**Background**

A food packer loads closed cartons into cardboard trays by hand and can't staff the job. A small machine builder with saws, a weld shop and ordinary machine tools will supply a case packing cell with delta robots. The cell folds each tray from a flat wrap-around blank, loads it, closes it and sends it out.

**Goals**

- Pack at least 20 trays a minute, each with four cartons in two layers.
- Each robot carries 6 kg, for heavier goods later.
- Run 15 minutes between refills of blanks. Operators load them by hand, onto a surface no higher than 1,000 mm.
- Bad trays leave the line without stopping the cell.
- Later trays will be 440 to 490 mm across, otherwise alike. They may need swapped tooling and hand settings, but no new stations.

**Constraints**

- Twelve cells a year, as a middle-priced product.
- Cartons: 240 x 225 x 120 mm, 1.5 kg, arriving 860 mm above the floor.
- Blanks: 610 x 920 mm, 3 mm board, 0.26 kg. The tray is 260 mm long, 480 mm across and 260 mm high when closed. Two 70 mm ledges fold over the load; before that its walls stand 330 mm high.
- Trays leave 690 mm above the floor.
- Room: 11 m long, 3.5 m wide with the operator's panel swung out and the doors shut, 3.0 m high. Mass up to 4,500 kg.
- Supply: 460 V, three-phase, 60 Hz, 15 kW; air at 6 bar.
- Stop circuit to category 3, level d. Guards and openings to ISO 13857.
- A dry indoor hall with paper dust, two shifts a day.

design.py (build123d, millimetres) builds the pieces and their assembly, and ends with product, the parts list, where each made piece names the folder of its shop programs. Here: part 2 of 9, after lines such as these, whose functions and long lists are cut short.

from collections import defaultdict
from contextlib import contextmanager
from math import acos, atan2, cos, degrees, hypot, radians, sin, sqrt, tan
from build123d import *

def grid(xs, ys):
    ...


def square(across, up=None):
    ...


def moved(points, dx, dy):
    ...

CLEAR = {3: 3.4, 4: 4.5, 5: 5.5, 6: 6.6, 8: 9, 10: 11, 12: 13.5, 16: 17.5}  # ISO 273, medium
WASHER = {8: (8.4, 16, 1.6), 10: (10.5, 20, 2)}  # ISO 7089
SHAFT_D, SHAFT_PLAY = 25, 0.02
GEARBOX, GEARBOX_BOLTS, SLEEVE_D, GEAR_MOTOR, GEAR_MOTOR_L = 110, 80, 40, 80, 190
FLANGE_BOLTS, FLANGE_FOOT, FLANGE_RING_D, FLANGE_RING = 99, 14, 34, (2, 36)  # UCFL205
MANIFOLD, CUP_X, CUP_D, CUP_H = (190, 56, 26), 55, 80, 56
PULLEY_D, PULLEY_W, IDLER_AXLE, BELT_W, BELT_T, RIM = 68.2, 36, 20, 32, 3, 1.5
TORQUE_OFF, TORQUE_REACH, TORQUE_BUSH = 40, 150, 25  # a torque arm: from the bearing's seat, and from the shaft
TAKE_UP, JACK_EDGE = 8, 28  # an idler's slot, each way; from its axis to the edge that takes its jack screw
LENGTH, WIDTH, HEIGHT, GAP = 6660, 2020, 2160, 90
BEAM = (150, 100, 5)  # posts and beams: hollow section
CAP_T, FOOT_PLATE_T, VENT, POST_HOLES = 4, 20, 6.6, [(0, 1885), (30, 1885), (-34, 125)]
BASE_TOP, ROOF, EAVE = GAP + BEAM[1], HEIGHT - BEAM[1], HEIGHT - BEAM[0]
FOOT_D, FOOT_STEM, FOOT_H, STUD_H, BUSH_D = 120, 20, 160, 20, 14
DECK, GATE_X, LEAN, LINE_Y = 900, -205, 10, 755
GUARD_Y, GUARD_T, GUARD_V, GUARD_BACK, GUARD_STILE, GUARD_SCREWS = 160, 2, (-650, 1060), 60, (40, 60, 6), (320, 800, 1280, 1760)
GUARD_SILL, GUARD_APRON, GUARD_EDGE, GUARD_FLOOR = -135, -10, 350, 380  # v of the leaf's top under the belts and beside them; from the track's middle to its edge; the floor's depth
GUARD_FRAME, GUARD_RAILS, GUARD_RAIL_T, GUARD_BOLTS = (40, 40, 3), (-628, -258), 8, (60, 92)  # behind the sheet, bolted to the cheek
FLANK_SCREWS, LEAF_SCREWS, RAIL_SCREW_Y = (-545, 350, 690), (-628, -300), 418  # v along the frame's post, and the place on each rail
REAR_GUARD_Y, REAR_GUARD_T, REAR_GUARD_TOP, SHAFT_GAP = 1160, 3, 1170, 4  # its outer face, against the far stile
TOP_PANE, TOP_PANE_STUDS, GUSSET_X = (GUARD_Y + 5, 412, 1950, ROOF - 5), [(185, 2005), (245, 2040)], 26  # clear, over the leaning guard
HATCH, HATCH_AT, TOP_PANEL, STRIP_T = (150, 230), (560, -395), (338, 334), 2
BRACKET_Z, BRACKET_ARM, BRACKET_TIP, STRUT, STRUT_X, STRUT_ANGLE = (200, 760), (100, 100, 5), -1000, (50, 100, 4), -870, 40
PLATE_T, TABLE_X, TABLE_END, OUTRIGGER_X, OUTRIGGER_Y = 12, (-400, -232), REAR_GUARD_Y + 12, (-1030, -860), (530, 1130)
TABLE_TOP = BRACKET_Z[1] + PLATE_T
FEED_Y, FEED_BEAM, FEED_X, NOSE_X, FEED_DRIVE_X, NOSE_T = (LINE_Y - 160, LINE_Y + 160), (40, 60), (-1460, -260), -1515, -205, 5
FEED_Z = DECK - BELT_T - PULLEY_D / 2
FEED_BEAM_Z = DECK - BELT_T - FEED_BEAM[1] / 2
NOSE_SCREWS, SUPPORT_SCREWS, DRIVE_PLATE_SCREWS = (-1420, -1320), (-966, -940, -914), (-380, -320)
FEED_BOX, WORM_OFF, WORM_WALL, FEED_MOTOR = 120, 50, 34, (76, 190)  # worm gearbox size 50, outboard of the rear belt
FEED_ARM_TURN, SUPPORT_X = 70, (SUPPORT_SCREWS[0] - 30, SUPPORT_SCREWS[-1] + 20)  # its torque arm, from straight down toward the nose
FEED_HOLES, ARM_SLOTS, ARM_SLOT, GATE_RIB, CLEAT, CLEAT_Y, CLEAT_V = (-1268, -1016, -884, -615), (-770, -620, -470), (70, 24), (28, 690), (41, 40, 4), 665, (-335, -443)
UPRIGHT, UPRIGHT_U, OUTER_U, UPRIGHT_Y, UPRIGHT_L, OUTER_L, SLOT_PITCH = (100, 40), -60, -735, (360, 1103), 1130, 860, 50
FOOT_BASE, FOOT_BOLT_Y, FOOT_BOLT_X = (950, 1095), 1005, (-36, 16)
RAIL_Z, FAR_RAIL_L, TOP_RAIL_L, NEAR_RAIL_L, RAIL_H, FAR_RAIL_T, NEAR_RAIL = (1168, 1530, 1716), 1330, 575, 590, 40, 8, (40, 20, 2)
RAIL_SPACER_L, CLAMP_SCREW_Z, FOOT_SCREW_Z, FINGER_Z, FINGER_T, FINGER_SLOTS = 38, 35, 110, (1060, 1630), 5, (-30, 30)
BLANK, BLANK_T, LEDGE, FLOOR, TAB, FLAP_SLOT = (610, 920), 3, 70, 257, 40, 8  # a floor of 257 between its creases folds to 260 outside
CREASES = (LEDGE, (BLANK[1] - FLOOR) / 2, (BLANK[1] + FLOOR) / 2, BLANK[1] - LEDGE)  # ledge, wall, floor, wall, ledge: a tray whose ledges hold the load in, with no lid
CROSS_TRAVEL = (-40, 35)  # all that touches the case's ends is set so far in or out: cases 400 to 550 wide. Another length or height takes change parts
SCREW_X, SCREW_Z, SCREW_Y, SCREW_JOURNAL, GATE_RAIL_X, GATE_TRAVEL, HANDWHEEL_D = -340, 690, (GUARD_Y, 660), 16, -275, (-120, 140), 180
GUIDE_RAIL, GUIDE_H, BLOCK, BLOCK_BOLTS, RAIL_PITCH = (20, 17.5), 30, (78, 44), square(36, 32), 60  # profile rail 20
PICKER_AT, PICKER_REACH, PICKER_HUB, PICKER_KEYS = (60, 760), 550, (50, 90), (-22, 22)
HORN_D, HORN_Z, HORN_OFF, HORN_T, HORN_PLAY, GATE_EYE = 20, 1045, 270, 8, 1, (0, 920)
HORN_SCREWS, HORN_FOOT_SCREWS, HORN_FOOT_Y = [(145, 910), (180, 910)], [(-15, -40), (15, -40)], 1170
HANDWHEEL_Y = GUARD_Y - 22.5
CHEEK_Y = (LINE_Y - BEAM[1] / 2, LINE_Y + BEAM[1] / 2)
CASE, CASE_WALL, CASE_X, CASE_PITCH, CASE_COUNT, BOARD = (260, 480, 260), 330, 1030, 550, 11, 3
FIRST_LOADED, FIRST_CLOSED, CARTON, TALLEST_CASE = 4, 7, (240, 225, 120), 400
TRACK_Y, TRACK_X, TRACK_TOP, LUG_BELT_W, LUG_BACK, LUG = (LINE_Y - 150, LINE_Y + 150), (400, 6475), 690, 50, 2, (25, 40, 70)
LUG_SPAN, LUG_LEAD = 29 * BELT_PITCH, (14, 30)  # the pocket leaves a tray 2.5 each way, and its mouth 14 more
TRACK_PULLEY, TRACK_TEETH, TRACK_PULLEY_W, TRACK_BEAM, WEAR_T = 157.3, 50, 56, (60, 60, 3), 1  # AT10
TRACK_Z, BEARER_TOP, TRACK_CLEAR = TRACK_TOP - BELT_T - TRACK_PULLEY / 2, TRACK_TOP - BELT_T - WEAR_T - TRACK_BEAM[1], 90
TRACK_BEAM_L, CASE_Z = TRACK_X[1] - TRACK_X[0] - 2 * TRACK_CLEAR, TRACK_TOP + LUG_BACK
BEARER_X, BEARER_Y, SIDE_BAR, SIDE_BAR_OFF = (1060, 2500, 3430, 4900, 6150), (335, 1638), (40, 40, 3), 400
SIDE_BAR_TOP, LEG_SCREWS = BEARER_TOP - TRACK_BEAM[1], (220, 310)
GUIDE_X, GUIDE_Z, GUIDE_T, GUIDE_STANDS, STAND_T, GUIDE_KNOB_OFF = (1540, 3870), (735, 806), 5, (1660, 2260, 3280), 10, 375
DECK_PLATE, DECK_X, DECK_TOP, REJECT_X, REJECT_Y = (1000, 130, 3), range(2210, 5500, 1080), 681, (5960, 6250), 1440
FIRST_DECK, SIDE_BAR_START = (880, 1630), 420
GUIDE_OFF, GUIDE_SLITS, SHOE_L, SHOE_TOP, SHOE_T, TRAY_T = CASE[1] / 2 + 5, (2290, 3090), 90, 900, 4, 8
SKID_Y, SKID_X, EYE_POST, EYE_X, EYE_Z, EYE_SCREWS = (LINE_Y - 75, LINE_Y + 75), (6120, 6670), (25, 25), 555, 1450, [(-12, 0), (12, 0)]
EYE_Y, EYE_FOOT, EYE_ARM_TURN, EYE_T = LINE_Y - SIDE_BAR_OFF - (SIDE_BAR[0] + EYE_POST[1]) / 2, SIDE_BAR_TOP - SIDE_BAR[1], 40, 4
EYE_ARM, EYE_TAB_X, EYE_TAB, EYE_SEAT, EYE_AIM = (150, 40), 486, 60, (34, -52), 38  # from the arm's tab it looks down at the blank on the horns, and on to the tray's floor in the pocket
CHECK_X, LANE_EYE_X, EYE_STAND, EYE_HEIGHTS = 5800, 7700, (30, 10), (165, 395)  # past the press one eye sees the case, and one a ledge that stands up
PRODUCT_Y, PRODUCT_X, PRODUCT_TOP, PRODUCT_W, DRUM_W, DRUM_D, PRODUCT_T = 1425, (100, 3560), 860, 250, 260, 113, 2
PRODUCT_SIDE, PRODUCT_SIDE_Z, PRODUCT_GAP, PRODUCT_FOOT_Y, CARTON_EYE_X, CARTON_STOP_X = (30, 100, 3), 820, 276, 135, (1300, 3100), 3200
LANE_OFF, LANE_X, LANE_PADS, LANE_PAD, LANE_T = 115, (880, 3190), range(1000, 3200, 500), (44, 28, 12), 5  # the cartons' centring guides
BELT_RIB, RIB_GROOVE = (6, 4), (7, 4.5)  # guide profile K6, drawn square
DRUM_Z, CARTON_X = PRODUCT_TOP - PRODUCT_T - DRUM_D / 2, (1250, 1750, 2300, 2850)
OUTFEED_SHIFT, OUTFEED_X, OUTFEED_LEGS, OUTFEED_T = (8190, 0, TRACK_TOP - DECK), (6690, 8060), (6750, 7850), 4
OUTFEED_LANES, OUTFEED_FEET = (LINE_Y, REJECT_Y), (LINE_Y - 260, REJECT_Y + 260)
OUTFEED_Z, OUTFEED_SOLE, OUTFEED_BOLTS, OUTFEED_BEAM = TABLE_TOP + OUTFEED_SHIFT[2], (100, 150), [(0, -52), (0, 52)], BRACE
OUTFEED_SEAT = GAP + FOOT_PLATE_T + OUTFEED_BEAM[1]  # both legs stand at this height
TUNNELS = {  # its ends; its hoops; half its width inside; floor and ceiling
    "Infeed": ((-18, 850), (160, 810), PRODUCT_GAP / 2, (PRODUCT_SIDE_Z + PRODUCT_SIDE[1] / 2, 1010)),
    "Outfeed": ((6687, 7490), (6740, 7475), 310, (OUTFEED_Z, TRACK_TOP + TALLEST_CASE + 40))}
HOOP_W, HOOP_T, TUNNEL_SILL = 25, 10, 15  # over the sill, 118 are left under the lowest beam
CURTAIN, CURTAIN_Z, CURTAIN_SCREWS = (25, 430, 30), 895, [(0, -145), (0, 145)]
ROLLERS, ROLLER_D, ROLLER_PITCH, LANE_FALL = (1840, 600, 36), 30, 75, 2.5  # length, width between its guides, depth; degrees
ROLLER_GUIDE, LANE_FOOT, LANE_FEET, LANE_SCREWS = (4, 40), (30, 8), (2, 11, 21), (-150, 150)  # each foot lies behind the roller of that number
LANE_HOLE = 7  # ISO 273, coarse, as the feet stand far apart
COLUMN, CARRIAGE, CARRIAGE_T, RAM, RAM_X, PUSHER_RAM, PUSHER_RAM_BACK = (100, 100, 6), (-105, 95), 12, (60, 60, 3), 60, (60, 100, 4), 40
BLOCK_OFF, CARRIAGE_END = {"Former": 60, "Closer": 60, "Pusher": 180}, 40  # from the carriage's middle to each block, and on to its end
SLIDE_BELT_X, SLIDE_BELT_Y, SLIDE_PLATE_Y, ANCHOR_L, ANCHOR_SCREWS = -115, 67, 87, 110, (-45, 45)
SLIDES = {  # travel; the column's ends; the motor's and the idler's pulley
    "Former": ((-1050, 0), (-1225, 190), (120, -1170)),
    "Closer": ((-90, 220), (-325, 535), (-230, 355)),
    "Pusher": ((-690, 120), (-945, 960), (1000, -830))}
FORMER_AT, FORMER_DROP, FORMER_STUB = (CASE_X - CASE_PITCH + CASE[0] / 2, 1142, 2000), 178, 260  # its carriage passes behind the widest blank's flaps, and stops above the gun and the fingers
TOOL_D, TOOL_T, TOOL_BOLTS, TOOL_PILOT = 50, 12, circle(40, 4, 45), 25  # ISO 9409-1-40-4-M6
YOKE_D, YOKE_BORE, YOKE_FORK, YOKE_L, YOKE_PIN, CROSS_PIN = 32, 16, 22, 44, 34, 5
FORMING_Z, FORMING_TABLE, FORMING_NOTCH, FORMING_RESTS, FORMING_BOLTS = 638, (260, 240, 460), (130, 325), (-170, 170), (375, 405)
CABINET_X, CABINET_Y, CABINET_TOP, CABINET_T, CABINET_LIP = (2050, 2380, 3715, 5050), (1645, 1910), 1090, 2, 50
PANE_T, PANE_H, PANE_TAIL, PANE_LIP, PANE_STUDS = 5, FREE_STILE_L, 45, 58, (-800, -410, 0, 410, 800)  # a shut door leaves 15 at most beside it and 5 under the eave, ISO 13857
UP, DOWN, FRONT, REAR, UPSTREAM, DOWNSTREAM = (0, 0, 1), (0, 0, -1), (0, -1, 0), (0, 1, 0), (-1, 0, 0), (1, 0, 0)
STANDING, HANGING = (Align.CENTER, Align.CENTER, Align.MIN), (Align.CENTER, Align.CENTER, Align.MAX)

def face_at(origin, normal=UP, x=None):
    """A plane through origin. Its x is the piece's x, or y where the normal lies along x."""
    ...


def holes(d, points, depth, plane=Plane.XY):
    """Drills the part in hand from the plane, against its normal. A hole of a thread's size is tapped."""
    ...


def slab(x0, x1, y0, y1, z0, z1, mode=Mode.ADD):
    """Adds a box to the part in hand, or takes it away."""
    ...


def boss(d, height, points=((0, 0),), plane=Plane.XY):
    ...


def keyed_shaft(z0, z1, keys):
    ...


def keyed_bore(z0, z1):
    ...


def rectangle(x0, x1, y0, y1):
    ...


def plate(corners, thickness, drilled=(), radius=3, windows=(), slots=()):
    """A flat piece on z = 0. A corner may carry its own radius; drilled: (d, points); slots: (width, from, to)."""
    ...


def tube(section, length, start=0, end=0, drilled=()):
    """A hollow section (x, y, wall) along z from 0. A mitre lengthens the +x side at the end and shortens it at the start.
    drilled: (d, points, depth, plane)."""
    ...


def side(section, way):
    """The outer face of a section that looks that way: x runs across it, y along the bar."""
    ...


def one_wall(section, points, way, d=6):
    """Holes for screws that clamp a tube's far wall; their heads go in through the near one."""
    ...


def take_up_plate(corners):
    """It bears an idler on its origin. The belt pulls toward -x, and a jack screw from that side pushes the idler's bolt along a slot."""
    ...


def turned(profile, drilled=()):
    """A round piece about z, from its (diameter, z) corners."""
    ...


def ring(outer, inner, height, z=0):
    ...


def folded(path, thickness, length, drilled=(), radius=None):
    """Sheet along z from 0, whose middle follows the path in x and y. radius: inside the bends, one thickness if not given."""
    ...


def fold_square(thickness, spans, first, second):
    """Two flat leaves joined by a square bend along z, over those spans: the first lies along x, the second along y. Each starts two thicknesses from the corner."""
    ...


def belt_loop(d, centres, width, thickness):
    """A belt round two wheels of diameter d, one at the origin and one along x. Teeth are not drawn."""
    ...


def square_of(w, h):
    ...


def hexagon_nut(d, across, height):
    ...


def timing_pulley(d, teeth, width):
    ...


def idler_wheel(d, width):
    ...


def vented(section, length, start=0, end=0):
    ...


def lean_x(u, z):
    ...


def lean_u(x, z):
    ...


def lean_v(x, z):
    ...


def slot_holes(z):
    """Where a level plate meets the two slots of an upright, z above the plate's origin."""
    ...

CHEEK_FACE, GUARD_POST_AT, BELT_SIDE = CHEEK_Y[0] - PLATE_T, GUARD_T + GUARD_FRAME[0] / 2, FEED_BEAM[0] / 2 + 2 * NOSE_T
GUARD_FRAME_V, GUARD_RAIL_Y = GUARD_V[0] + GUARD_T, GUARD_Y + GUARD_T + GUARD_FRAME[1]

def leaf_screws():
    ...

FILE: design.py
def make_leaning_guard():
    (low, high), bend = GUARD_V, 2 * GUARD_T
    back = [((GUARD_BACK - GATE_X - v * sin(radians(LEAN))) / cos(radians(LEAN)), v) for v in GUARD_V]
    screws_at = [(lean_u(GUARD_BACK - GUARD_STILE[0] / 2, z), lean_v(GUARD_BACK - GUARD_STILE[0] / 2, z)) for z in GUARD_SCREWS]
    slits = [(5, (60, a), (60, b)) for a, b in ((-605, -540), (-515, -320), (-295, -60), (-40, 335), (360, 685))] + [(5, (a, low + 30), (b, low + 30)) for a, b in ((65, 180), (195, 345))]
    screws_at += [(GUARD_POST_AT, v) for v in FLANK_SCREWS]
    flank = plate([(bend, low, 0), back[0], back[1], (bend, high, 0)], GUARD_T, [(CLEAR[6], screws_at)], windows=[[(58, 700), (92, 706), (60, 775)]], slots=slits)
    inner, step, edge = (y - GUARD_Y for y in (CHEEK_FACE - 3, FEED_Y[0] - BELT_SIDE, LINE_Y - GUARD_EDGE))
    front = plate([(bend, low, 0), (inner, low), (inner, GUARD_SILL), (step, GUARD_SILL), (step, GUARD_APRON), (edge, GUARD_APRON), (edge, high), (bend, high, 0)], GUARD_T,
                  [(CLEAR[6], moved(square(HATCH[0] - 30, HATCH[1] - 30), HATCH_AT[0] - GUARD_Y, HATCH_AT[1]) + moved(grid([CLEAT_Y], CLEAT_V) + leaf_screws(), -GUARD_Y, 0))],
                  windows=[moved(square_of(HATCH[0] - 60, HATCH[1] - 60), HATCH_AT[0] - GUARD_Y, HATCH_AT[1])])
    return fold_square(GUARD_T, [GUARD_V], flank, front)


def make_guard_hatch():
    return plate(square_of(*HATCH), 2, [(CLEAR[6], square(HATCH[0] - 30, HATCH[1] - 30))], 12)


def make_hatch_cleat():
    """About its screw. It is welded to the cheek, and holds the leaf's free edge."""
    (width, height, thickness), root = CLEAT, CHEEK_FACE - CLEAT_Y
    return plate([(root - width, -height / 2), (root, -height / 2, 0), (root, height / 2, 0), (root - width, height / 2)], thickness, [(CLEAR[6], [(0, 0)])])


def make_guard_post():
    return tube(GUARD_FRAME, GUARD_V[1] - GUARD_FRAME_V,
                drilled=[(6, [(0, v - GUARD_FRAME_V) for v in along], GUARD_FRAME[2], side(GUARD_FRAME, way)) for along, way in ((FLANK_SCREWS, FRONT), (LEAF_SCREWS, UPSTREAM))])


def make_guard_rail():
    """It backs the leaf from the post to the cheek, where its end is turned in and bolted."""
    u, y, half = GUARD_T + GUARD_RAIL_T / 2, CHEEK_FACE - GUARD_RAIL_T / 2, GUARD_FRAME[1] / 2
    return folded([(u, GUARD_RAIL_Y), (u, y), (GUARD_BOLTS[1] + 18, y)], GUARD_RAIL_T, 2 * half,
                  [(6, [(RAIL_SCREW_Y, half)], GUARD_RAIL_T, face_at((GUARD_T + GUARD_RAIL_T, 0, 0), DOWNSTREAM)),
                   (CLEAR[8], grid(GUARD_BOLTS, [half]), GUARD_RAIL_T, face_at((0, CHEEK_FACE - GUARD_RAIL_T, 0), FRONT))], 1.5 * GUARD_RAIL_T)


def make_guard_floor():
    return plate(rectangle(GUARD_T, GUARD_FLOOR, GUARD_Y + GUARD_T, CHEEK_FACE - 3), GUARD_T)


def make_top_pane():
    return plate(rectangle(*TOP_PANE), PANE_T, [(8, TOP_PANE_STUDS)], 8)


def gate_point(u, v):
    """The machine's x and z."""
    return GATE_X + u * cos(radians(LEAN)) + v * sin(radians(LEAN)), DECK - u * sin(radians(LEAN)) + v * cos(radians(LEAN))


REAR_FLOOR = (-CABINET_T - gate_point(0, GUARD_V[0])[0]) / cos(radians(LEAN))
REAR_LEAF_Y, FEED_SHAFT_V = (CHEEK_Y[1] + PLATE_T, REAR_GUARD_Y - REAR_GUARD_T), lean_v(FEED_DRIVE_X, FEED_Z)


def make_rear_guard():
    """Its flank closes the wedge between the gate and the end wall, and laps on the far stile above the infeed panel.
    Its leaf runs to the cheek under the feed shaft, stepping down beside the belt, and is a strip behind the far upright above it."""
    low, top, bend, reach, step = GUARD_V[0], REAR_GUARD_TOP, 2 * REAR_GUARD_T, SHAFT_D / 2 + SHAFT_GAP, DECK + 55
    under, over, depth = FEED_SHAFT_V - reach, FEED_SHAFT_V + reach, lean_u(FEED_DRIVE_X, FEED_Z) + reach
    cheek, belt_side, edge = (REAR_GUARD_Y - y for y in (REAR_LEAF_Y[0], FEED_Y[1] + BELT_SIDE, LINE_Y + GUARD_EDGE))
    back = [(lean_u(*p), lean_v(*p)) for p in ((-CABINET_T, step), (GUARD_STILE[0] - 10, step), (GUARD_STILE[0] - 10, gate_point(0, top)[1]))]
    flank = plate([(bend, low, 0), (REAR_FLOOR, low, 0), *back, (bend, top, 0), (bend, over, 0), (depth, over, 12), (depth, under, 12), (bend, under, 0)], REAR_GUARD_T)
    leaf = plate([(bend, low, 0), (cheek, low), (cheek, GUARD_SILL), (belt_side, GUARD_SILL), (belt_side, under), (bend, under, 0)], REAR_GUARD_T)
    strip = plate([(bend, over, 0), (edge, over), (edge, top), (bend, top, 0)], REAR_GUARD_T)
    return fold_square(REAR_GUARD_T, [(low, under), (over, top)], leaf + strip, flank)


def make_rear_guard_floor():
    return plate(rectangle(REAR_GUARD_T, REAR_FLOOR - 1, *REAR_LEAF_Y), REAR_GUARD_T, radius=4)


def make_feed_bulkhead():
    """It shuts the way to the picker between the belts."""
    half = (FEED_Y[1] - FEED_Y[0] - FEED_BEAM[0]) / 2 - PLATE_T
    return plate(rectangle(-half, half, TABLE_TOP, DECK - 10), REAR_GUARD_T)


def make_stile_gusset():
    return plate([(0, 0, 0), (0, -100, 0), (15, -100), (130, -12), (130, 0, 0)], 6)


def make_nut_m6():
    return hexagon_nut(6, 10, 5.2)


def make_nut_m10():
    return hexagon_nut(10, 16, 8.4)


def make_bracket_post():
    return tube(BEAM, (BRACKET_Z[1] - BRACKET_Z[0]) / cos(radians(LEAN)), LEAN, LEAN)


def make_bracket_arm():
    with BuildPart() as arm:
        add(tube(BRACKET_ARM, lean_x(-BEAM[0] - 2, BRACKET_Z[1] - BRACKET_ARM[0] / 2) - BRACKET_TIP, -45, LEAN))
        with BuildSketch(Plane.XZ):
            with Locations(*[(0, x - BRACKET_TIP) for x in ARM_SLOTS]):
                SlotOverall(*ARM_SLOT, rotation=90)
        extrude(amount=BRACKET_ARM[1], both=True, mode=Mode.SUBTRACT)
    return arm.part


def make_bracket_strut():
    gap = -BEAM[0] - 2 - lean_u(STRUT_X, BRACKET_Z[1] - BRACKET_ARM[0])
    return vented(STRUT, gap / cos(radians(STRUT_ANGLE - LEAN)), 90 - STRUT_ANGLE, LEAN - STRUT_ANGLE)


def make_bearing_cheek():
    """One on each side of the picker's arm, tapped for its bearing, its torque post, the horn, the gate's eye and the guard's rails."""
    (x, z), low, shoulder, top = PICKER_AT, BRACKET_Z[0] + 10, BRACKET_Z[1] - 100, HORN_SCREWS[0][1] + 40
    back, nose = BEAM[0] - 10, HORN_SCREWS[1][0] + 20
    return plate([(lean_x(-100, low), low), (-10, low), (-10, BASE_TOP), (back, BASE_TOP), (back, top - 150, 30), (nose, top - 90, 30), (nose, top, 15), (-25, top, 15), (-25, shoulder + 80, 30),
                  (-105, shoulder, 30), (lean_x(-100, shoulder), shoulder)], PLATE_T,
                 [(32, [(x, z)]), (12, [(x, z - FLANGE_BOLTS / 2), (x, z + FLANGE_BOLTS / 2)]), (10, [(x, z - TORQUE_REACH)]), (4, moved([(0, -12), (0, 12)], *GATE_EYE)),
                  (8, HORN_SCREWS + [gate_point(u, v) for u, v in grid(GUARD_BOLTS, GUARD_RAILS)])])


def rail_holes(middle, length):
    """A rail's holes, from the place where its carriage rests."""
    return [k * RAIL_PITCH for k in range(-24, 24) if abs(k * RAIL_PITCH - middle) < length / 2 - 10]


GATE_RAIL, GATE_BLOCK_Y = (sum(GATE_TRAVEL) / 2, GATE_TRAVEL[1] - GATE_TRAVEL[0] + 130), UPRIGHT_Y[0] - 12


def foot_bolts(u):
    return [(lean_x(u, TABLE_TOP + PLATE_T) + dx, FOOT_BOLT_Y) for dx in FOOT_BOLT_X]


def make_gate_table():
    window = rectangle(SCREW_X - 29, SCREW_X + 29, UPRIGHT_Y[0] + GATE_TRAVEL[0] - 40 - PLATE_T / 2, UPRIGHT_Y[0] + GATE_TRAVEL[1] - 40 + PLATE_T / 2)
    return plate(rectangle(*TABLE_X, GUARD_Y, TABLE_END), PLATE_T, [(5, [(GATE_RAIL_X, GATE_BLOCK_Y + y) for y in rail_holes(*GATE_RAIL)]), (8, foot_bolts(UPRIGHT_U))], windows=[window])


def make_outrigger():
    return plate(rectangle(*OUTRIGGER_X, *OUTRIGGER_Y), PLATE_T, [(8, foot_bolts(OUTER_U))], 25)


def make_gate_rib():
    return plate(rectangle(TABLE_X[0], TABLE_X[0] + GATE_RIB[0], SCREW_Y[0] + PLATE_T, SCREW_Y[1]), PLATE_T)


def make_foot_base():
    return plate(rectangle(-66, 44, *FOOT_BASE), PLATE_T, radius=8, slots=[(CLEAR[8], *[(x, FOOT_BOLT_Y - shift) for shift in CROSS_TRAVEL]) for x in FOOT_BOLT_X])


def make_screw_support():
    top = BRACKET_Z[1] - SCREW_Z
    return plate([(TABLE_X[0] - SCREW_X, -40, 12), (lean_x(-6, SCREW_Z - 40) - SCREW_X, -40), (lean_x(-6, BRACKET_Z[1]) - SCREW_X, top), (TABLE_X[0] - SCREW_X, top)], PLATE_T, [(20, [(0, 0)])])


def make_screw_bush():
    return turned([(SCREW_JOURNAL + 0.04, -PLATE_T), (20.02, -PLATE_T), (20.02, 0), (26, 0), (26, 2), (SCREW_JOURNAL + 0.04, 2)])


def make_lead_screw():
    a, b = SCREW_Y[0] + PLATE_T + 0.45, SCREW_Y[1] - 2.45
    with BuildPart() as screw:
        add(turned([(0, HANDWHEEL_Y - 24), (SCREW_JOURNAL, HANDWHEEL_Y - 24), (SCREW_JOURNAL, a), (20, a), (20, b), (SCREW_JOURNAL, b), (SCREW_JOURNAL, b + 29), (0, b + 29)]))
        holes(CROSS_PIN + 0.1, [(0, HANDWHEEL_Y)], SCREW_JOURNAL, side((SCREW_JOURNAL, SCREW_JOURNAL), REAR))
    return screw.part


def make_lead_screw_nut():
    with BuildPart() as nut:
        add(plate(square_of(36, 62), 10, [(20, [(0, 0)]), (CLEAR[6], [(0, -23), (0, 23)])], 12))
        add(ring(30, 20, 24, -24))
    return nut.part


def make_thrust_collar():
    return ring(34, SCREW_JOURNAL, 13)


def make_handwheel():
    r = HANDWHEEL_D / 2 - 10
    with BuildPart() as wheel:
        add(ring(YOKE_D, SCREW_JOURNAL + 0.03, 44, -20))
        with Locations((0, 0, 34)):
            Torus(r, 10)
        for a in (90, 210, 330):
            with Locations(Rot(0, 0, a) * Pos(12, 0, 16) * Rot(0, 75, 0)):
                Box(9, 18, r - 10, align=STANDING)
        with Locations(Rot(0, 0, 330) * Pos(r, 0, 38)):
            Cone(8, 12, 75, align=STANDING)
        holes(CROSS_PIN + 0.1, [(0, 0)], YOKE_D, side((YOKE_D, YOKE_D), REAR))
    return wheel.part


def profile_rail(middle, length):
    w, h = GUIDE_RAIL[0] / 2, GUIDE_RAIL[1]
    half = [(w, 0), (w, 8), (w - 2.7, 10), (w - 2.7, 12), (w, 14), (w, h)]
    with BuildPart() as rail:
        with BuildSketch(Plane.YZ):
            Polygon(*half, *[(-y, z) for y, z in reversed(half)], align=None)
        extrude(amount=length / 2, both=True)
        for d, depth in ((CLEAR[5], h), (9.5, 8.5)):
            holes(d, [(x - middle, 0) for x in rail_holes(middle, length)], depth, Plane.XY.offset(h))
    return rail.part


def make_gate_rail():
    return profile_rail(*GATE_RAIL)


def make_guide_block():
    w, h = GUIDE_RAIL[0] / 2 + 0.15, GUIDE_RAIL[1] + 0.15
    half = [(w, 0), (w, 8.2), (w - 2.5, 10.2), (w - 2.5, 11.8), (w, 13.8), (w, h)]
    with BuildPart() as block:
        slab(-25, 25, -BLOCK[1] / 2, BLOCK[1] / 2, 4.6, GUIDE_H)
        slab(-BLOCK[0] / 2, BLOCK[0] / 2, -BLOCK[1] / 2, BLOCK[1] / 2, 4.6, GUIDE_H - 1.5)
        with BuildSketch(Plane.YZ):
            Polygon(*half, *[(-y, z) for y, z in reversed(half)], align=None)
        extrude(amount=BLOCK[0] / 2, both=True, mode=Mode.SUBTRACT)
        holes(5, BLOCK_BOLTS, 7, Plane.XY.offset(GUIDE_H))
    return block.part


def make_gate_slide():
    return plate(rectangle(SCREW_X - 32, TABLE_X[1] - 6, -62, 50), PLATE_T, [(CLEAR[5], [(GATE_RAIL_X + y, x - 12) for x, y in BLOCK_BOLTS]), (CLEAR[6], [(SCREW_X + x, -40) for x in (-14, 14)])], 8)


def make_nut_hanger():
    top = TABLE_TOP + GUIDE_H - SCREW_Z
    with BuildPart() as hanger:
        add(plate(rectangle(-25, 25, -34, top), PLATE_T, [(30.5, [(0, 0)]), (6, [(0, -23), (0, 23)])]))
        holes(6, [(-14, 0), (14, 0)], 18, face_at((0, top, PLATE_T / 2), REAR))
    return hanger.part


def make_upright_foot():
    shift = (FOOT_SCREW_Z + 22) * tan(radians(LEAN))
    return plate([(-62, 0), (40, 0), (48 + shift, FOOT_SCREW_Z + 22), (shift - 62, FOOT_SCREW_Z + 22)], PLATE_T, [(CLEAR[8], slot_holes(FOOT_SCREW_Z))])


def slotted_profile(length):
    (w, h), slot = UPRIGHT, [(-4.1, 0), (-4.1, 4), (-10, 4), (-10, 11), (10, 11), (10, 4), (4.1, 4), (4.1, 0)]
    half = [(-w / 2, -h / 2, 3), *[(x + dx, y - h / 2) for dx in (-SLOT_PITCH / 2, SLOT_PITCH / 2) for x, y in slot], (w / 2, -h / 2, 3), *[(w / 2 - y, x) for x, y in slot]]
    voids = [square_of(22, h - 8), *[moved(square_of(20, 11), x, 0) for x in (-SLOT_PITCH / 2, SLOT_PITCH / 2)]]
    return plate(half + [(-x, -y, *r) for x, y, *r in half], length, radius=0, windows=voids)


def make_gate_upright():
    return slotted_profile(UPRIGHT_L)


def make_outer_upright():
    return slotted_profile(OUTER_L)


def make_slot_nut():
    with BuildPart() as nut:
        slab(-10, 10, -9.5, 9.5, -10, -4)
        slab(-10, 10, -3.9, 3.9, -4, -1)
        holes(8, [(0, 0)], 10)
    return nut.part


def make_rail_clamp():
    return plate(rectangle(-100, 45, -RAIL_H / 2 - 8, CLAMP_SCREW_Z + 16), PLATE_T, [(CLEAR[8], slot_holes(CLAMP_SCREW_Z))], 6)


def flared_rail(length):
    return folded([(-length, 22), (70 - length, 0), (0, 0)], FAR_RAIL_T, RAIL_H, radius=2 * FAR_RAIL_T)


def make_long_guide_rail():
    return flared_rail(FAR_RAIL_L)


def make_top_guide_rail():
    return flared_rail(TOP_RAIL_L)


def make_near_guide_rail():
    return tube(NEAR_RAIL, NEAR_RAIL_L)


def make_rail_spacer():
    return tube(NEAR_RAIL, RAIL_SPACER_L, drilled=[(3.4, [(0, RAIL_SPACER_L / 2)], NEAR_RAIL[2], side(NEAR_RAIL, REAR))])


def make_gate_finger():
    return plate(rectangle(0, 115, -50, 50), FINGER_T, radius=6, slots=[(CLEAR[8], (44, v), (100, v)) for v in FINGER_SLOTS])


def make_format_stop():
    return plate(rectangle(-18, 18, -20, 75), 6, [(CLEAR[8], [(0, 0)])], 6)


def make_feed_beam():
    with BuildPart() as beam:
        Box(*FEED_BEAM, FEED_X[1] - FEED_X[0], align=STANDING)
        holes(CLEAR[6], [(0, x - FEED_X[0]) for x in NOSE_SCREWS + SUPPORT_SCREWS + DRIVE_PLATE_SCREWS + FEED_HOLES], FEED_BEAM[0], side(FEED_BEAM, DOWNSTREAM))
    return beam.part


def make_nose_plate():
    r = PULLEY_D / 2
    return plate([(NOSE_X - r + 2, FEED_Z - r, r - 1), (NOSE_SCREWS[1] + 40, FEED_Z - r), (NOSE_SCREWS[1] + 40, FEED_Z + r), (NOSE_X - r + 2, FEED_Z + r, r - 1)], NOSE_T,
                 [(CLEAR[10], [(NOSE_X, FEED_Z)])], slots=[(CLEAR[6], (x - TAKE_UP, FEED_BEAM_Z), (x + TAKE_UP, FEED_BEAM_Z)) for x in NOSE_SCREWS])


def make_feed_support():
    """Two carry the beams; a third anchors the gearmotor's torque arm by the large hole."""
    return plate(rectangle(*SUPPORT_X, TABLE_TOP, DECK - 10), PLATE_T, [(6, [(x, FEED_BEAM_Z) for x in SUPPORT_SCREWS]), (10, [(SUPPORT_SCREWS[0], FEED_ANCHOR[1])])])


def make_feed_drive_plate():
    x0, x1 = DRIVE_PLATE_SCREWS[0] - 15, FEED_DRIVE_X + 66
    return plate([(x0, TABLE_TOP), (TABLE_X[1] - 4, TABLE_TOP), (x1, FEED_Z - 40), (x1, DECK - 4), (x0, DECK - 4)], PLATE_T,
                 [(6, [(x, FEED_BEAM_Z) for x in DRIVE_PLATE_SCREWS]), (32, [(FEED_DRIVE_X, FEED_Z)]), (12, [(FEED_DRIVE_X + hand * FLANGE_BOLTS / 2, FEED_Z) for hand in (-1, 1)])])


def make_pulley_cover():
    """With the drive plate opposite, it shuts in the nip between beam, belt and pulley; each leaves 4 beside the belt."""
    r, tail = PULLEY_D / 2, DRIVE_PLATE_SCREWS[0] - 15
    return plate([(tail, FEED_Z - r), (FEED_DRIVE_X + r, FEED_Z - r, r - 1), (FEED_DRIVE_X + r, FEED_Z + r, r - 1), (tail, FEED_Z + r)], NOSE_T,
                 [(CLEAR[6], [(x, FEED_BEAM_Z) for x in DRIVE_PLATE_SCREWS]), (SHAFT_D + 2 * SHAFT_GAP, [(FEED_DRIVE_X, FEED_Z)])])


def make_beam_clamp():
    """It spreads the support's three screws over the beam's outer face."""
    return plate(rectangle(*SUPPORT_X, FEED_Z - PULLEY_D / 2, FEED_Z + PULLEY_D / 2 - 2), NOSE_T, [(CLEAR[6], [(x, FEED_BEAM_Z) for x in SUPPORT_SCREWS])])


FEED_MOTOR_Y = TABLE_END + WASHER[10][2] + PLATE_T
FEED_ANCHOR = FEED_DRIVE_X - TORQUE_REACH * sin(radians(FEED_ARM_TURN)), FEED_Z - TORQUE_REACH * cos(radians(FEED_ARM_TURN))


def make_feed_shaft():
    return keyed_shaft(FEED_Y[0] - 20, FEED_MOTOR_Y + GEARBOX + 15, [*FEED_Y, FEED_MOTOR_Y + GEARBOX / 2])


def make_feed_gearmotor_case():
    """Its hollow shaft lies along z; the worm and the motor lie along x, beside the wheel."""
    half = FEED_BOX / 2
    with BuildPart() as case:
        add(plate(rectangle(-half, half, -WORM_OFF - WORM_WALL, half), GEARBOX, [(SLEEVE_D + 0.1, [(0, 0)]), (CLEAR[8], turn_points(square(GEARBOX_BOLTS), FEED_ARM_TURN))], 10))
        boss(*FEED_MOTOR, plane=face_at((half, -WORM_OFF, GEARBOX / 2), DOWNSTREAM))
    return case.part


def make_feed_belt():
    return belt_loop(PULLEY_D, FEED_DRIVE_X - NOSE_X, BELT_W, BELT_T)


def make_blank():
    crease, flap, tab, gap = CASE[1] / 2, BLANK[0] / 2, CASE[1] / 2 + TAB, FLAP_SLOT / 2
    reach = (tab, flap, flap, flap, tab)
    half = [(tab, 0), *[p for v, a, b in zip(CREASES, reach, reach[1:]) for p in ((a, v - gap), (crease, v - gap), (crease, v + gap), (b, v + gap))], (tab, BLANK[1])]
    return plate(half + [(-x, y) for x, y in reversed(half)], BLANK_T, radius=0)


def make_picker_shaft():
    seat = CHEEK_Y[1] + PLATE_T + TORQUE_OFF + PLATE_T
    return keyed_shaft(CHEEK_Y[0] - PLATE_T - 40, seat + GEARBOX + 15, [*(LINE_Y + dy for dy in PICKER_KEYS), seat + GEARBOX / 2])


PICKER_FACE = lean_u(*PICKER_AT) - UPRIGHT_U - UPRIGHT[0] / 2 - CUP_H - MANIFOLD[2]


def make_picker_arm():
    tip = PLATE_T - PICKER_FACE
    return plate([(-52, -25, 30), (PICKER_REACH - 35, tip, 0), (PICKER_REACH + 35, tip, 0), (PICKER_REACH + 35, tip + 26, 10), (-26, 52, 30)], PLATE_T,
                 [(PICKER_HUB[0] + 0.2, [(0, 0)]), (30, [(x, -0.335 * x) for x in range(80, 400, 60)])])


def make_picker_hub():
    d, length = PICKER_HUB
    with BuildPart() as hub:
        Cylinder(d / 2, length)
        keyed_bore(-length / 2, length / 2)
        holes(6, [(0, z) for z in PICKER_KEYS], d / 2, side((d, d), REAR))
    return hub.part


def make_picker_pad():
    return plate(square_of(70, MANIFOLD[1]), PLATE_T, [(6, TOOL_BOLTS)], 6)


HORN_X = [FORMER_AT[0] + hand * (CASE[0] / 2 + HORN_PLAY + HORN_D / 2) for hand in (-1, 1)]


def make_horn_arm():
    """In the machine's x and z."""
    (near, z), (far, _), tip, top = *HORN_SCREWS, HORN_X[0] + HORN_D / 2, HORN_Z + HORN_D / 2
    return plate([(near - 35, z - 25), (far + 50, z - 25, 30), (tip, top - 30), (tip, top), (tip - 40, top, 30), (far + 20, z + 25, 30), (near - 35, z + 25)], HORN_T, radius=9,
                 slots=[(CLEAR[8], (near - 20, z), (far + 20, z))])


def horn(length):
    with BuildPart() as bar:
        boss(HORN_D, length)
    return bar.part


def make_trailing_horn():
    return horn(HORN_OFF - BEAM[1] / 2 - PLATE_T - HORN_T)


def make_leading_horn():
    return horn(HORN_FOOT_Y - HORN_T - LINE_Y + HORN_OFF)


def make_horn_foot():
    (near, z), (far, _) = HORN_FOOT_SCREWS
    return plate(rectangle(near - 35, far + 35, z - 18, 16), HORN_T, radius=8, slots=[(CLEAR[8], (near - 20, z), (far + 20, z))])


def make_horn_bracket():
    root = FORMER_AT[0] + COLUMN[0] / 2 - HORN_X[1]
    return plate([(root, -80, 0), (40, -60), (40, 16), (root, 16, 0)], PLATE_T, [(8, HORN_FOOT_SCREWS)], 8)


# ---- Case track

def make_track_leg():
    return tube(BRACKET_ARM, SIDE_BAR_TOP - BASE_TOP, drilled=[(5, [(0, z) for z in LEG_SCREWS], BRACKET_ARM[2], side(BRACKET_ARM, FRONT))])


def make_track_bearer():
    feet = [(0, PRODUCT_Y + hand * PRODUCT_FOOT_Y - BEARER_Y[0]) for hand in (-1, 1)]
    return tube(TRACK_BEAM, BEARER_Y[1] - BEARER_Y[0], drilled=one_wall(TRACK_BEAM, feet, REAR, 10))


def make_track_beam():
    return tube(TRACK_BEAM, TRACK_BEAM_L)


def make_wear_strip():
    return plate(rectangle(0, TRACK_BEAM_L, -LUG_BELT_W / 2, LUG_BELT_W / 2), WEAR_T, radius=0)


def make_side_bar():
    return tube(SIDE_BAR, BEARER_X[-1] + TRACK_BEAM[0] / 2 - SIDE_BAR_START)


END_PLATE_TOP, END_PLATE_LAP = BEARER_TOP + TRACK_BEAM[1] - TRACK_Z - 6, -TRACK_CLEAR - 130


def tail_plate(top, lap=END_PLATE_LAP):
    """About the pulley's centre; it laps onto the side of a beam that lies toward -x."""
    low = BEARER_TOP - TRACK_Z
    return take_up_plate([(lap, low), (-JACK_EDGE, low, 6), (-JACK_EDGE, -30, 6), (45, -30, 20), (45, top, 20), (lap, top)])


def make_tail_plate():
    return tail_plate(END_PLATE_TOP)


def make_head_plate():
    return plate([(END_PLATE_LAP, BEARER_TOP - TRACK_Z), (-70, -65, 20), (70, -65, 20), (70, END_PLATE_TOP, 20), (END_PLATE_LAP, END_PLATE_TOP)], PLATE_T,
                 [(32, [(0, 0)]), (10, [(-TORQUE_REACH, 0)]), (12, [(-FLANGE_BOLTS / 2, 0), (FLANGE_BOLTS / 2, 0)])])


HEAD_Y = (TRACK_Y[0] - TRACK_BEAM[0] / 2 - PLATE_T, TRACK_Y[1] + TRACK_BEAM[0] / 2 + PLATE_T)


def make_head_shaft():
    seat = HEAD_Y[0] - TORQUE_OFF - PLATE_T
    return keyed_shaft(seat - GEARBOX - 15, HEAD_Y[1] + 40, [seat - GEARBOX / 2, *TRACK_Y])


def make_track_pulley():
    return timing_pulley(TRACK_PULLEY, TRACK_TEETH, TRACK_PULLEY_W)

def make_track_idler_wheel():
    return idler_wheel(TRACK_PULLEY, TRACK_PULLEY_W)


def make_track_idler_axle():
    return ring(IDLER_AXLE, 10, TRACK_BEAM[0], -TRACK_BEAM[0] / 2)


def make_lug_belt():
    return belt_loop(TRACK_PULLEY, TRACK_X[1] - TRACK_X[0], LUG_BELT_W, BELT_T)


def make_lug_row():
    """The belt's backing and its lugs, on the top run only: simplified. Their tapered tops lead the tray into its pocket."""
    (thickness, width, height), (flare, taper) = LUG, LUG_LEAD
    face, back, top = (LUG_SPAN - thickness) / 2, (LUG_SPAN + thickness) / 2, LUG_BACK + height
    lug = [(face, LUG_BACK), (back, LUG_BACK), (back, top), (face + flare, top), (face, top - taper)]
    with BuildPart() as row:
        slab(TRACK_X[0], TRACK_X[1], -LUG_BELT_W / 2, LUG_BELT_W / 2, 0, LUG_BACK)
        with BuildSketch(Plane.XZ):
            with Locations(*[(CASE_X + CASE[0] / 2 + k * CASE_PITCH, 0) for k in range(-1, CASE_COUNT - 1)]):
                Polygon(*lug, align=None)
                Polygon(*[(-x, z) for x, z in reversed(lug)], align=None)
        extrude(amount=width / 2, both=True)
    return row.part


def deck_plate(length):
    _, width, thickness = DECK_PLATE
    return plate([(-length / 2, 0, 0), (length / 2, 0, 0), (length / 2, 40), (length / 2 - 150, width), (150 - length / 2, width), (-length / 2, 40)], thickness, radius=30)


def make_deck_plate():
    return deck_plate(DECK_PLATE[0])


def make_short_deck_plate():
    return deck_plate(FIRST_DECK[1] - FIRST_DECK[0])


def make_reject_tray():
    """It bridges the gap between the track and the reject lane."""
    return plate(rectangle(*REJECT_X, TRACK_Y[1] + TRACK_BEAM[0] / 2, REJECT_Y - ROLLERS[1] / 2 - ROLLER_GUIDE[0] - 2), TRAY_T)


def make_guide_stand():
    """About the middle of the track; x runs outward."""
    out, top = SIDE_BAR_OFF + SIDE_BAR[0] / 2, GUIDE_Z[0] + 5
    return plate([(out - 70, SIDE_BAR_TOP, 0), (out, SIDE_BAR_TOP, 0), (out, top, 15), (out - 135, top), (out - 135, top - 42), (out - 70, top - 42, 10)], STAND_T, [(8, [(GUIDE_KNOB_OFF, top - 22)])])


def make_guide_arm():
    """Its foot slides on the deck, so the knob need not carry the guide's weight."""
    face, z, end = GUIDE_OFF + GUIDE_T, GUIDE_Z[0] - 17, GUIDE_KNOB_OFF - CROSS_TRAVEL[0]
    return plate([(face, DECK_TOP), (face + 20, DECK_TOP), (face + 30, z - 16), (end + 15, z - 16), (end + 15, z + 16), (face + 24, z + 16), (face + 12, GUIDE_Z[1] - 10), (face, GUIDE_Z[1] - 10)], 6,
                 slots=[(CLEAR[8], (face + 30, z), (end, z))])


def side_guide(outward):
    """Its flared end takes the case, whose flaps are glued by then."""
    (start, end), (low, high) = GUIDE_X, GUIDE_Z
    with BuildPart() as guide:
        add(folded([(start, 20 * outward), (start + 70, 0), (end, 0)], GUIDE_T, high - low, radius=2 * GUIDE_T))
        for x in GUIDE_SLITS:
            slab(x - 8, x + 8, -GUIDE_T, GUIDE_T, 12, high - low, Mode.SUBTRACT)
    return guide.part


def make_front_guide():
    return side_guide(-1)


def make_rear_guide():
    return side_guide(1)


def make_forming_shoe():
    """It turns up the floor's flap as the mandrel comes down. About the middle of the track; x runs outward."""
    face = GUIDE_OFF + SHOE_T / 2
    return folded([(face, FORMING_Z), (face, SHOE_TOP - 35), (face + 18, SHOE_TOP)], SHOE_T, SHOE_L)


def make_outfeed_skid():
    return tube(TRACK_BEAM, SKID_X[1] - SKID_X[0])


def make_skid_leg():
    return vented(SIDE_BAR, BEARER_TOP - BASE_TOP)


def make_skid_strip():
    return plate(rectangle(0, SKID_X[1] - SKID_X[0], -20, 20), TRACK_TOP - 1 - BEARER_TOP - TRACK_BEAM[1], radius=0)


def make_eye_post():
    with BuildPart() as post:
        Box(*EYE_POST, EYE_Z + 20 - EYE_FOOT, align=STANDING)
        holes(8, [(0, EYE_Z - EYE_FOOT)], EYE_POST[1], side(EYE_POST, FRONT))
    return post.part


def make_eye_arm():
    """About the corner of its tab, at the knob's height; the tab lies along x, and the slotted arm slants up along y."""
    (length, width), knob, bend, turn = EYE_ARM, EYE_X - EYE_TAB_X, 2 * EYE_T, radians(EYE_ARM_TURN)
    low, high = ((bend - knob) * tan(turn) + hand * width / 2 / cos(turn) for hand in (-1, 1))
    tip, slot = (moved(turn_points(points, EYE_ARM_TURN), knob, 0) for points in ([(length, -width / 2), (length, width / 2)], [(-45, 0), (length - 20, 0)]))
    arm = plate([(bend, low, 0), *tip, (bend, high, 0)], EYE_T, radius=14, slots=[(CLEAR[8], *slot)])
    tab = plate([(bend, low, 0), (EYE_TAB, low), (EYE_TAB, high), (bend, high, 0)], EYE_T, [(4, moved(turn_points(EYE_SCREWS, -EYE_AIM), *EYE_SEAT))], 8)
    return fold_square(EYE_T, [(low, high)], tab, arm)


def make_eye_stand():
    """It stands across the track, with its eyes one above the other."""
    (width, thickness), top = EYE_STAND, EYE_HEIGHTS[-1] + 25
    return plate([(-width / 2, 0, 0), (width / 2, 0, 0), (width / 2, top), (-width / 2, top)], thickness, [(4, [(0, z + dz) for z in EYE_HEIGHTS for dz, _ in EYE_SCREWS])], 8)


def make_photo_eye():
    return plate(rectangle(-17, 17, -5, 18), 12, [(CLEAR[4], EYE_SCREWS)], 2)


def wrapped_case(closed):
    """The blank, folded. Where its flaps lap they are drawn as one thickness."""
    (length, width, height), flap, ledge, half = CASE, (BLANK[0] - CASE[1]) / 2, LEDGE, CASE[1] / 2
    with BuildPart() as case:
        slab(0, length, -half, half, 0, height)
        slab(BOARD, length - BOARD, BOARD - half, half - BOARD, BOARD, height, Mode.SUBTRACT)
        slab(flap, length - flap, -half, half, flap, height, Mode.SUBTRACT)
        if closed:
            for x in (0, length - ledge):
                slab(x, x + ledge, -half, half, height - BOARD, height)
                for y in (-half - BOARD, half):
                    slab(x, x + ledge, y, y + BOARD, height - TAB, height)
        else:
            for x in (0, length - BOARD):
                slab(x, x + BOARD, -half, half, height, CASE_WALL)
                slab(x, x + BOARD, -half - TAB, half + TAB, height + FLAP_SLOT / 2, CASE_WALL)
    return case.part


def make_open_case():
    return wrapped_case(False)


def make_closed_case():
    return wrapped_case(True)


def make_carton():
    return plate(square_of(*CARTON[:2]), CARTON[2], radius=0)


def make_case_load():
    return plate(square_of(CARTON[0], 2 * CARTON[1]), 2 * CARTON[2], radius=0)


# ---- Product belt

PRODUCT_SIDE_X, DRUM_END = (PRODUCT_X[0] + 35, PRODUCT_X[1] - 35), PRODUCT_GAP / 2 + PRODUCT_SIDE[0]
PRODUCT_BED_L, PRODUCT_SIDE_TOP, LANE_BOLT = (PRODUCT_X[1] - PRODUCT_X[0]) / 2 - 70, PRODUCT_SIDE_Z + PRODUCT_SIDE[1] / 2, DRUM_END - PRODUCT_SIDE[0] / 2


def make_conveyor_side():
    """A key goes through both sides to the bolt of the former's idler."""
    key_way = (FORMER_AT[2] + SLIDES["Former"][2][1] - PRODUCT_SIDE_Z, FORMER_AT[0] + SLIDE_BELT_X - PRODUCT_SIDE_X[0])
    return tube(PRODUCT_SIDE, PRODUCT_SIDE_X[1] - PRODUCT_SIDE_X[0], drilled=[(13, [key_way], PRODUCT_SIDE[0], side(PRODUCT_SIDE, DOWNSTREAM))])


def make_drum_plate():
    return tail_plate(PRODUCT_SIDE_Z + PRODUCT_SIDE[1] / 2 - DRUM_Z - 6, -90)


def make_lane_pad():
    return plate(square_of(*LANE_PAD[:2]), LANE_PAD[2], [(6, [(0, 0)])])


def make_lane_guide():
    """About the middle of the belt. The two leave a carton 2.5 each way."""
    (start, end), back = LANE_X, DRUM_END + 10
    return plate([(start, PRODUCT_GAP / 2), (start + 200, LANE_OFF, 200), (end, LANE_OFF), (end, back), (start, back)], LANE_T, [(4, [(x + dx, LANE_BOLT) for x in CARTON_EYE_X for dx in (-12, 12)])],
                 slots=[(CLEAR[6], (x, LANE_BOLT - 12), (x, LANE_BOLT + 12)) for x in LANE_PADS])


def make_carton_stop():
    """A carton that both robots have let pass waits here, and the eye before it halts the belt."""
    return plate([(-DRUM_END, 0, 0), (DRUM_END, 0, 0), (DRUM_END, 60), (-DRUM_END, 60)], HOOP_T, radius=15)


def make_dead_plate():
    half = [(1, DRUM_END), (PRODUCT_SIDE_X[0], DRUM_END), (PRODUCT_SIDE_X[0], PRODUCT_GAP / 2), (PRODUCT_X[0] - 35, PRODUCT_GAP / 2)]
    return plate(half + [(x, -y) for x, y in reversed(half)], 3, radius=2)


def make_conveyor_bed():
    return plate(square_of(PRODUCT_BED_L, (PRODUCT_GAP - RIB_GROOVE[0]) / 2), 3)


def make_conveyor_foot():
    return folded([(DRUM_END + 2, PRODUCT_SIDE_Z + 20), (DRUM_END + 2, BEARER_TOP + 2), (PRODUCT_FOOT_Y - 20, BEARER_TOP + 2)], 4, TRACK_BEAM[0],
                  [(CLEAR[10], [(PRODUCT_FOOT_Y, -TRACK_BEAM[0] / 2)], 4, face_at((0, BEARER_TOP + 4, 0), REAR))])


def make_drum_axle(core):
    half = [(0, DRUM_END - 25), (10, DRUM_END - 25), (10, DRUM_END), (35, DRUM_END), (35, DRUM_W / 2 - 40), (core, DRUM_W / 2 - 40)]
    return turned(half + [(d, -z) for d, z in reversed(half)])


def make_drum_shell():
    """Its groove takes the belt's rib, and keeps the belt in the middle."""
    root, flank = DRUM_D - 2 * RIB_GROOVE[1], RIB_GROOVE[0] / 2
    half = [(root, flank), (DRUM_D, flank), (DRUM_D, DRUM_W / 2), (35.1, DRUM_W / 2), (35.1, DRUM_W / 2 - 15), (DRUM_D - 14, DRUM_W / 2 - 15)]
    return turned(half + [(d, -z) for d, z in reversed(half)])


def make_product_belt():
    centres = PRODUCT_X[1] - PRODUCT_X[0]
    with BuildPart() as belt:
        add(belt_loop(DRUM_D, centres, PRODUCT_W, PRODUCT_T))
        add(belt_loop(DRUM_D - 2 * BELT_RIB[1], centres, *BELT_RIB))
    return belt.part


# ---- Tunnels and outfeed

def wall_screws(kind):
    floor, ceiling = TUNNELS[kind][3]
    return (floor + 25, ceiling - 15)


def roof_screws(kind):
    return (20 - TUNNELS[kind][2], TUNNELS[kind][2] - 20)


def hoop(kind, sill=0, tapped_face=()):
    _, _, inner, (floor, ceiling) = TUNNELS[kind]
    outer, top = inner + HOOP_W, ceiling + HOOP_W
    half = [(inner, ceiling, 15), (inner, floor, 0), (outer, floor, 0), (outer, top)]
    with BuildPart() as arch:
        add(plate(half + [(-y, *rest) for y, *rest in reversed(half)], HOOP_T, tapped_face))
        if sill:
            slab(-inner, inner, floor, floor + sill, 0, HOOP_T)
        holes(6, [(y, 0) for y in roof_screws(kind)], 16, face_at((0, top, HOOP_T / 2), REAR))
        for hand in (-1, 1):
            holes(6, [(z, 0) for z in wall_screws(kind)], 16, face_at((hand * outer, 0, HOOP_T / 2), (hand, 0, 0)))
    return arch.part


def tunnel_wall(kind):
    ends, hoops, _, (floor, ceiling) = TUNNELS[kind]
    return plate(rectangle(*ends, floor, ceiling + HOOP_W), PANE_T, [(8, grid(hoops, wall_screws(kind)))], 8)


def tunnel_roof(kind):
    ends, hoops, inner, _ = TUNNELS[kind]
    return plate(rectangle(*ends, -inner - HOOP_W - PANE_T, inner + HOOP_W + PANE_T), PANE_T, [(8, grid(hoops, roof_screws(kind)))], 8)


def make_infeed_hoop():
    return hoop("Infeed")


def make_infeed_tunnel_wall():
    return tunnel_wall("Infeed")


def make_infeed_tunnel_roof():
    return tunnel_roof("Infeed")


def make_outfeed_hoop():
    return hoop("Outfeed", TUNNEL_SILL, [(5, [p for hand in (-1, 1) for p in moved(CURTAIN_SCREWS, hand * CURTAIN_OFF, CURTAIN_Z)])])


def make_outfeed_tunnel_wall():
    return tunnel_wall("Outfeed")


def make_outfeed_tunnel_roof():
    return tunnel_roof("Outfeed")


OUTFEED_HALF, OUTFEED_SPINE_Z = TUNNELS["Outfeed"][2] + HOOP_W + PANE_T, OUTFEED_Z - OUTFEED_T - TRACK_BEAM[1] / 2
CURTAIN_OFF = TUNNELS["Outfeed"][2] + HOOP_W / 2


def make_light_curtain():
    return plate(square_of(*CURTAIN[:2]), CURTAIN[2], [(CLEAR[5], CURTAIN_SCREWS)])


def make_outfeed_tray():
    """The floor of both tunnels. The gearmotor hangs through its notch, and is drawn off its shaft along it."""
    (start, end), near, far = OUTFEED_X, LINE_Y - OUTFEED_HALF, REJECT_Y + OUTFEED_HALF
    motor = OUTFEED_SHIFT[0] + FEED_DRIVE_X + WORM_OFF - FEED_MOTOR[0] / 2 - 10
    back = REJECT_Y - TRACK_BEAM[0] / 2
    notch = [(end, FEED_MOTOR_Y), (motor, FEED_MOTOR_Y), (motor, back), (end, back)]
    return plate([(start, near), (end, near), *notch, (end, far), (start, far)], OUTFEED_T, [(6, lane_screws())], 15)


def lane_foot(k):
    """The machine's x and z on the roller lane, midway between two rollers."""
    along, fall = ROLLER_D / 2 + (LANE_FEET[k] + 0.5) * ROLLER_PITCH, radians(LANE_FALL)
    return REJECT_X[0] + along * cos(fall), DECK_TOP - along * sin(fall)


def lane_screws():
    return grid([lane_foot(k)[0] for k in (1, 2)], [REJECT_Y + y for y in LANE_SCREWS])


def make_roller_lane():
    """Its first foot lies on the track's last bearer. The near guide begins past the pusher. The rollers are drawn in one with their frame."""
    (length, width, depth), (wall, guide), (foot, sole) = ROLLERS, ROLLER_GUIDE, LANE_FOOT
    with BuildPart() as frame:
        for y, start in ((-width / 2 - wall, REJECT_X[1] - REJECT_X[0] + 20), (width / 2, 0)):
            slab(0, length, y, y + wall, -depth, -wall)
            slab(start, length, y, y + wall, -wall, guide)
        slab(length - wall, length, -width / 2, width / 2, -depth, guide)
        boss(ROLLER_D, width, [(ROLLER_D / 2 + k * ROLLER_PITCH, -ROLLER_D / 2) for k in range(length // ROLLER_PITCH + 1)], face_at((0, width / 2, 0), FRONT))
    with BuildPart() as lane:
        add(frame.part.moved(Pos(REJECT_X[0], REJECT_Y, DECK_TOP) * Rot(0, LANE_FALL, 0)))
        for k, floor in enumerate((BEARER_TOP, OUTFEED_Z, OUTFEED_Z)):
            x, top = lane_foot(k)
            slab(x - foot / 2, x + foot / 2, REJECT_Y - width / 2 - wall, REJECT_Y + width / 2 + wall, floor, top - ROLLER_D)
            slab(x - foot / 2, x + foot / 2, REJECT_Y - width / 2, REJECT_Y + width / 2, floor + sole, top - ROLLER_D, Mode.SUBTRACT)
        holes(LANE_HOLE, lane_screws(), sole, Plane.XY.offset(OUTFEED_Z + sole))
    return lane.part


def make_outfeed_spine():
    return tube(TRACK_BEAM, OUTFEED_X[1] - OUTFEED_X[0] - 40)


def make_outfeed_leg():
    return vented(TRACK_BEAM, OUTFEED_SPINE_Z - TRACK_BEAM[1] / 2 - OUTFEED_SEAT)


def make_outfeed_sole():
    return plate(square_of(*OUTFEED_SOLE), PLATE_T, [(CLEAR[10], OUTFEED_BOLTS)], 10)


def make_outfeed_shelf():
    x, half = OUTFEED_LEGS[0], OUTFEED_SOLE[1] / 2
    return plate([(LENGTH, -half, 0), (x + OUTFEED_SOLE[0] / 2, -half), (x + OUTFEED_SOLE[0] / 2, half), (LENGTH, half, 0)], FOOT_PLATE_T, [(10, moved(OUTFEED_BOLTS, x, 0))], 10)


def make_outfeed_foot_beam():
    """The feet's stems reach up into it."""
    start, end = OUTFEED_FEET[0] - BEAM[0] / 2, OUTFEED_FEET[1] + BEAM[0] / 2
    return tube(OUTFEED_BEAM, end - start, drilled=[(FOOT_STEM + 4, [(0, y - start) for y in OUTFEED_FEET], OUTFEED_BEAM[2], side(OUTFEED_BEAM, REAR))])


# ---- Belt slides: former, lid folder, top press and reject pusher

def slide_rail(kind):
    """The rail's middle and length."""
    low, high = SLIDES[kind][0]
    return (low + high) / 2, high - low + 2 * (BLOCK_OFF[kind] + CARRIAGE_END)


def column(kind):
    start, end = SLIDES[kind][1]
    return tube(COLUMN, end - start)


def make_former_column():
    return column("Former")


def make_closer_column():
    return column("Closer")


def make_pusher_column():
    return column("Pusher")
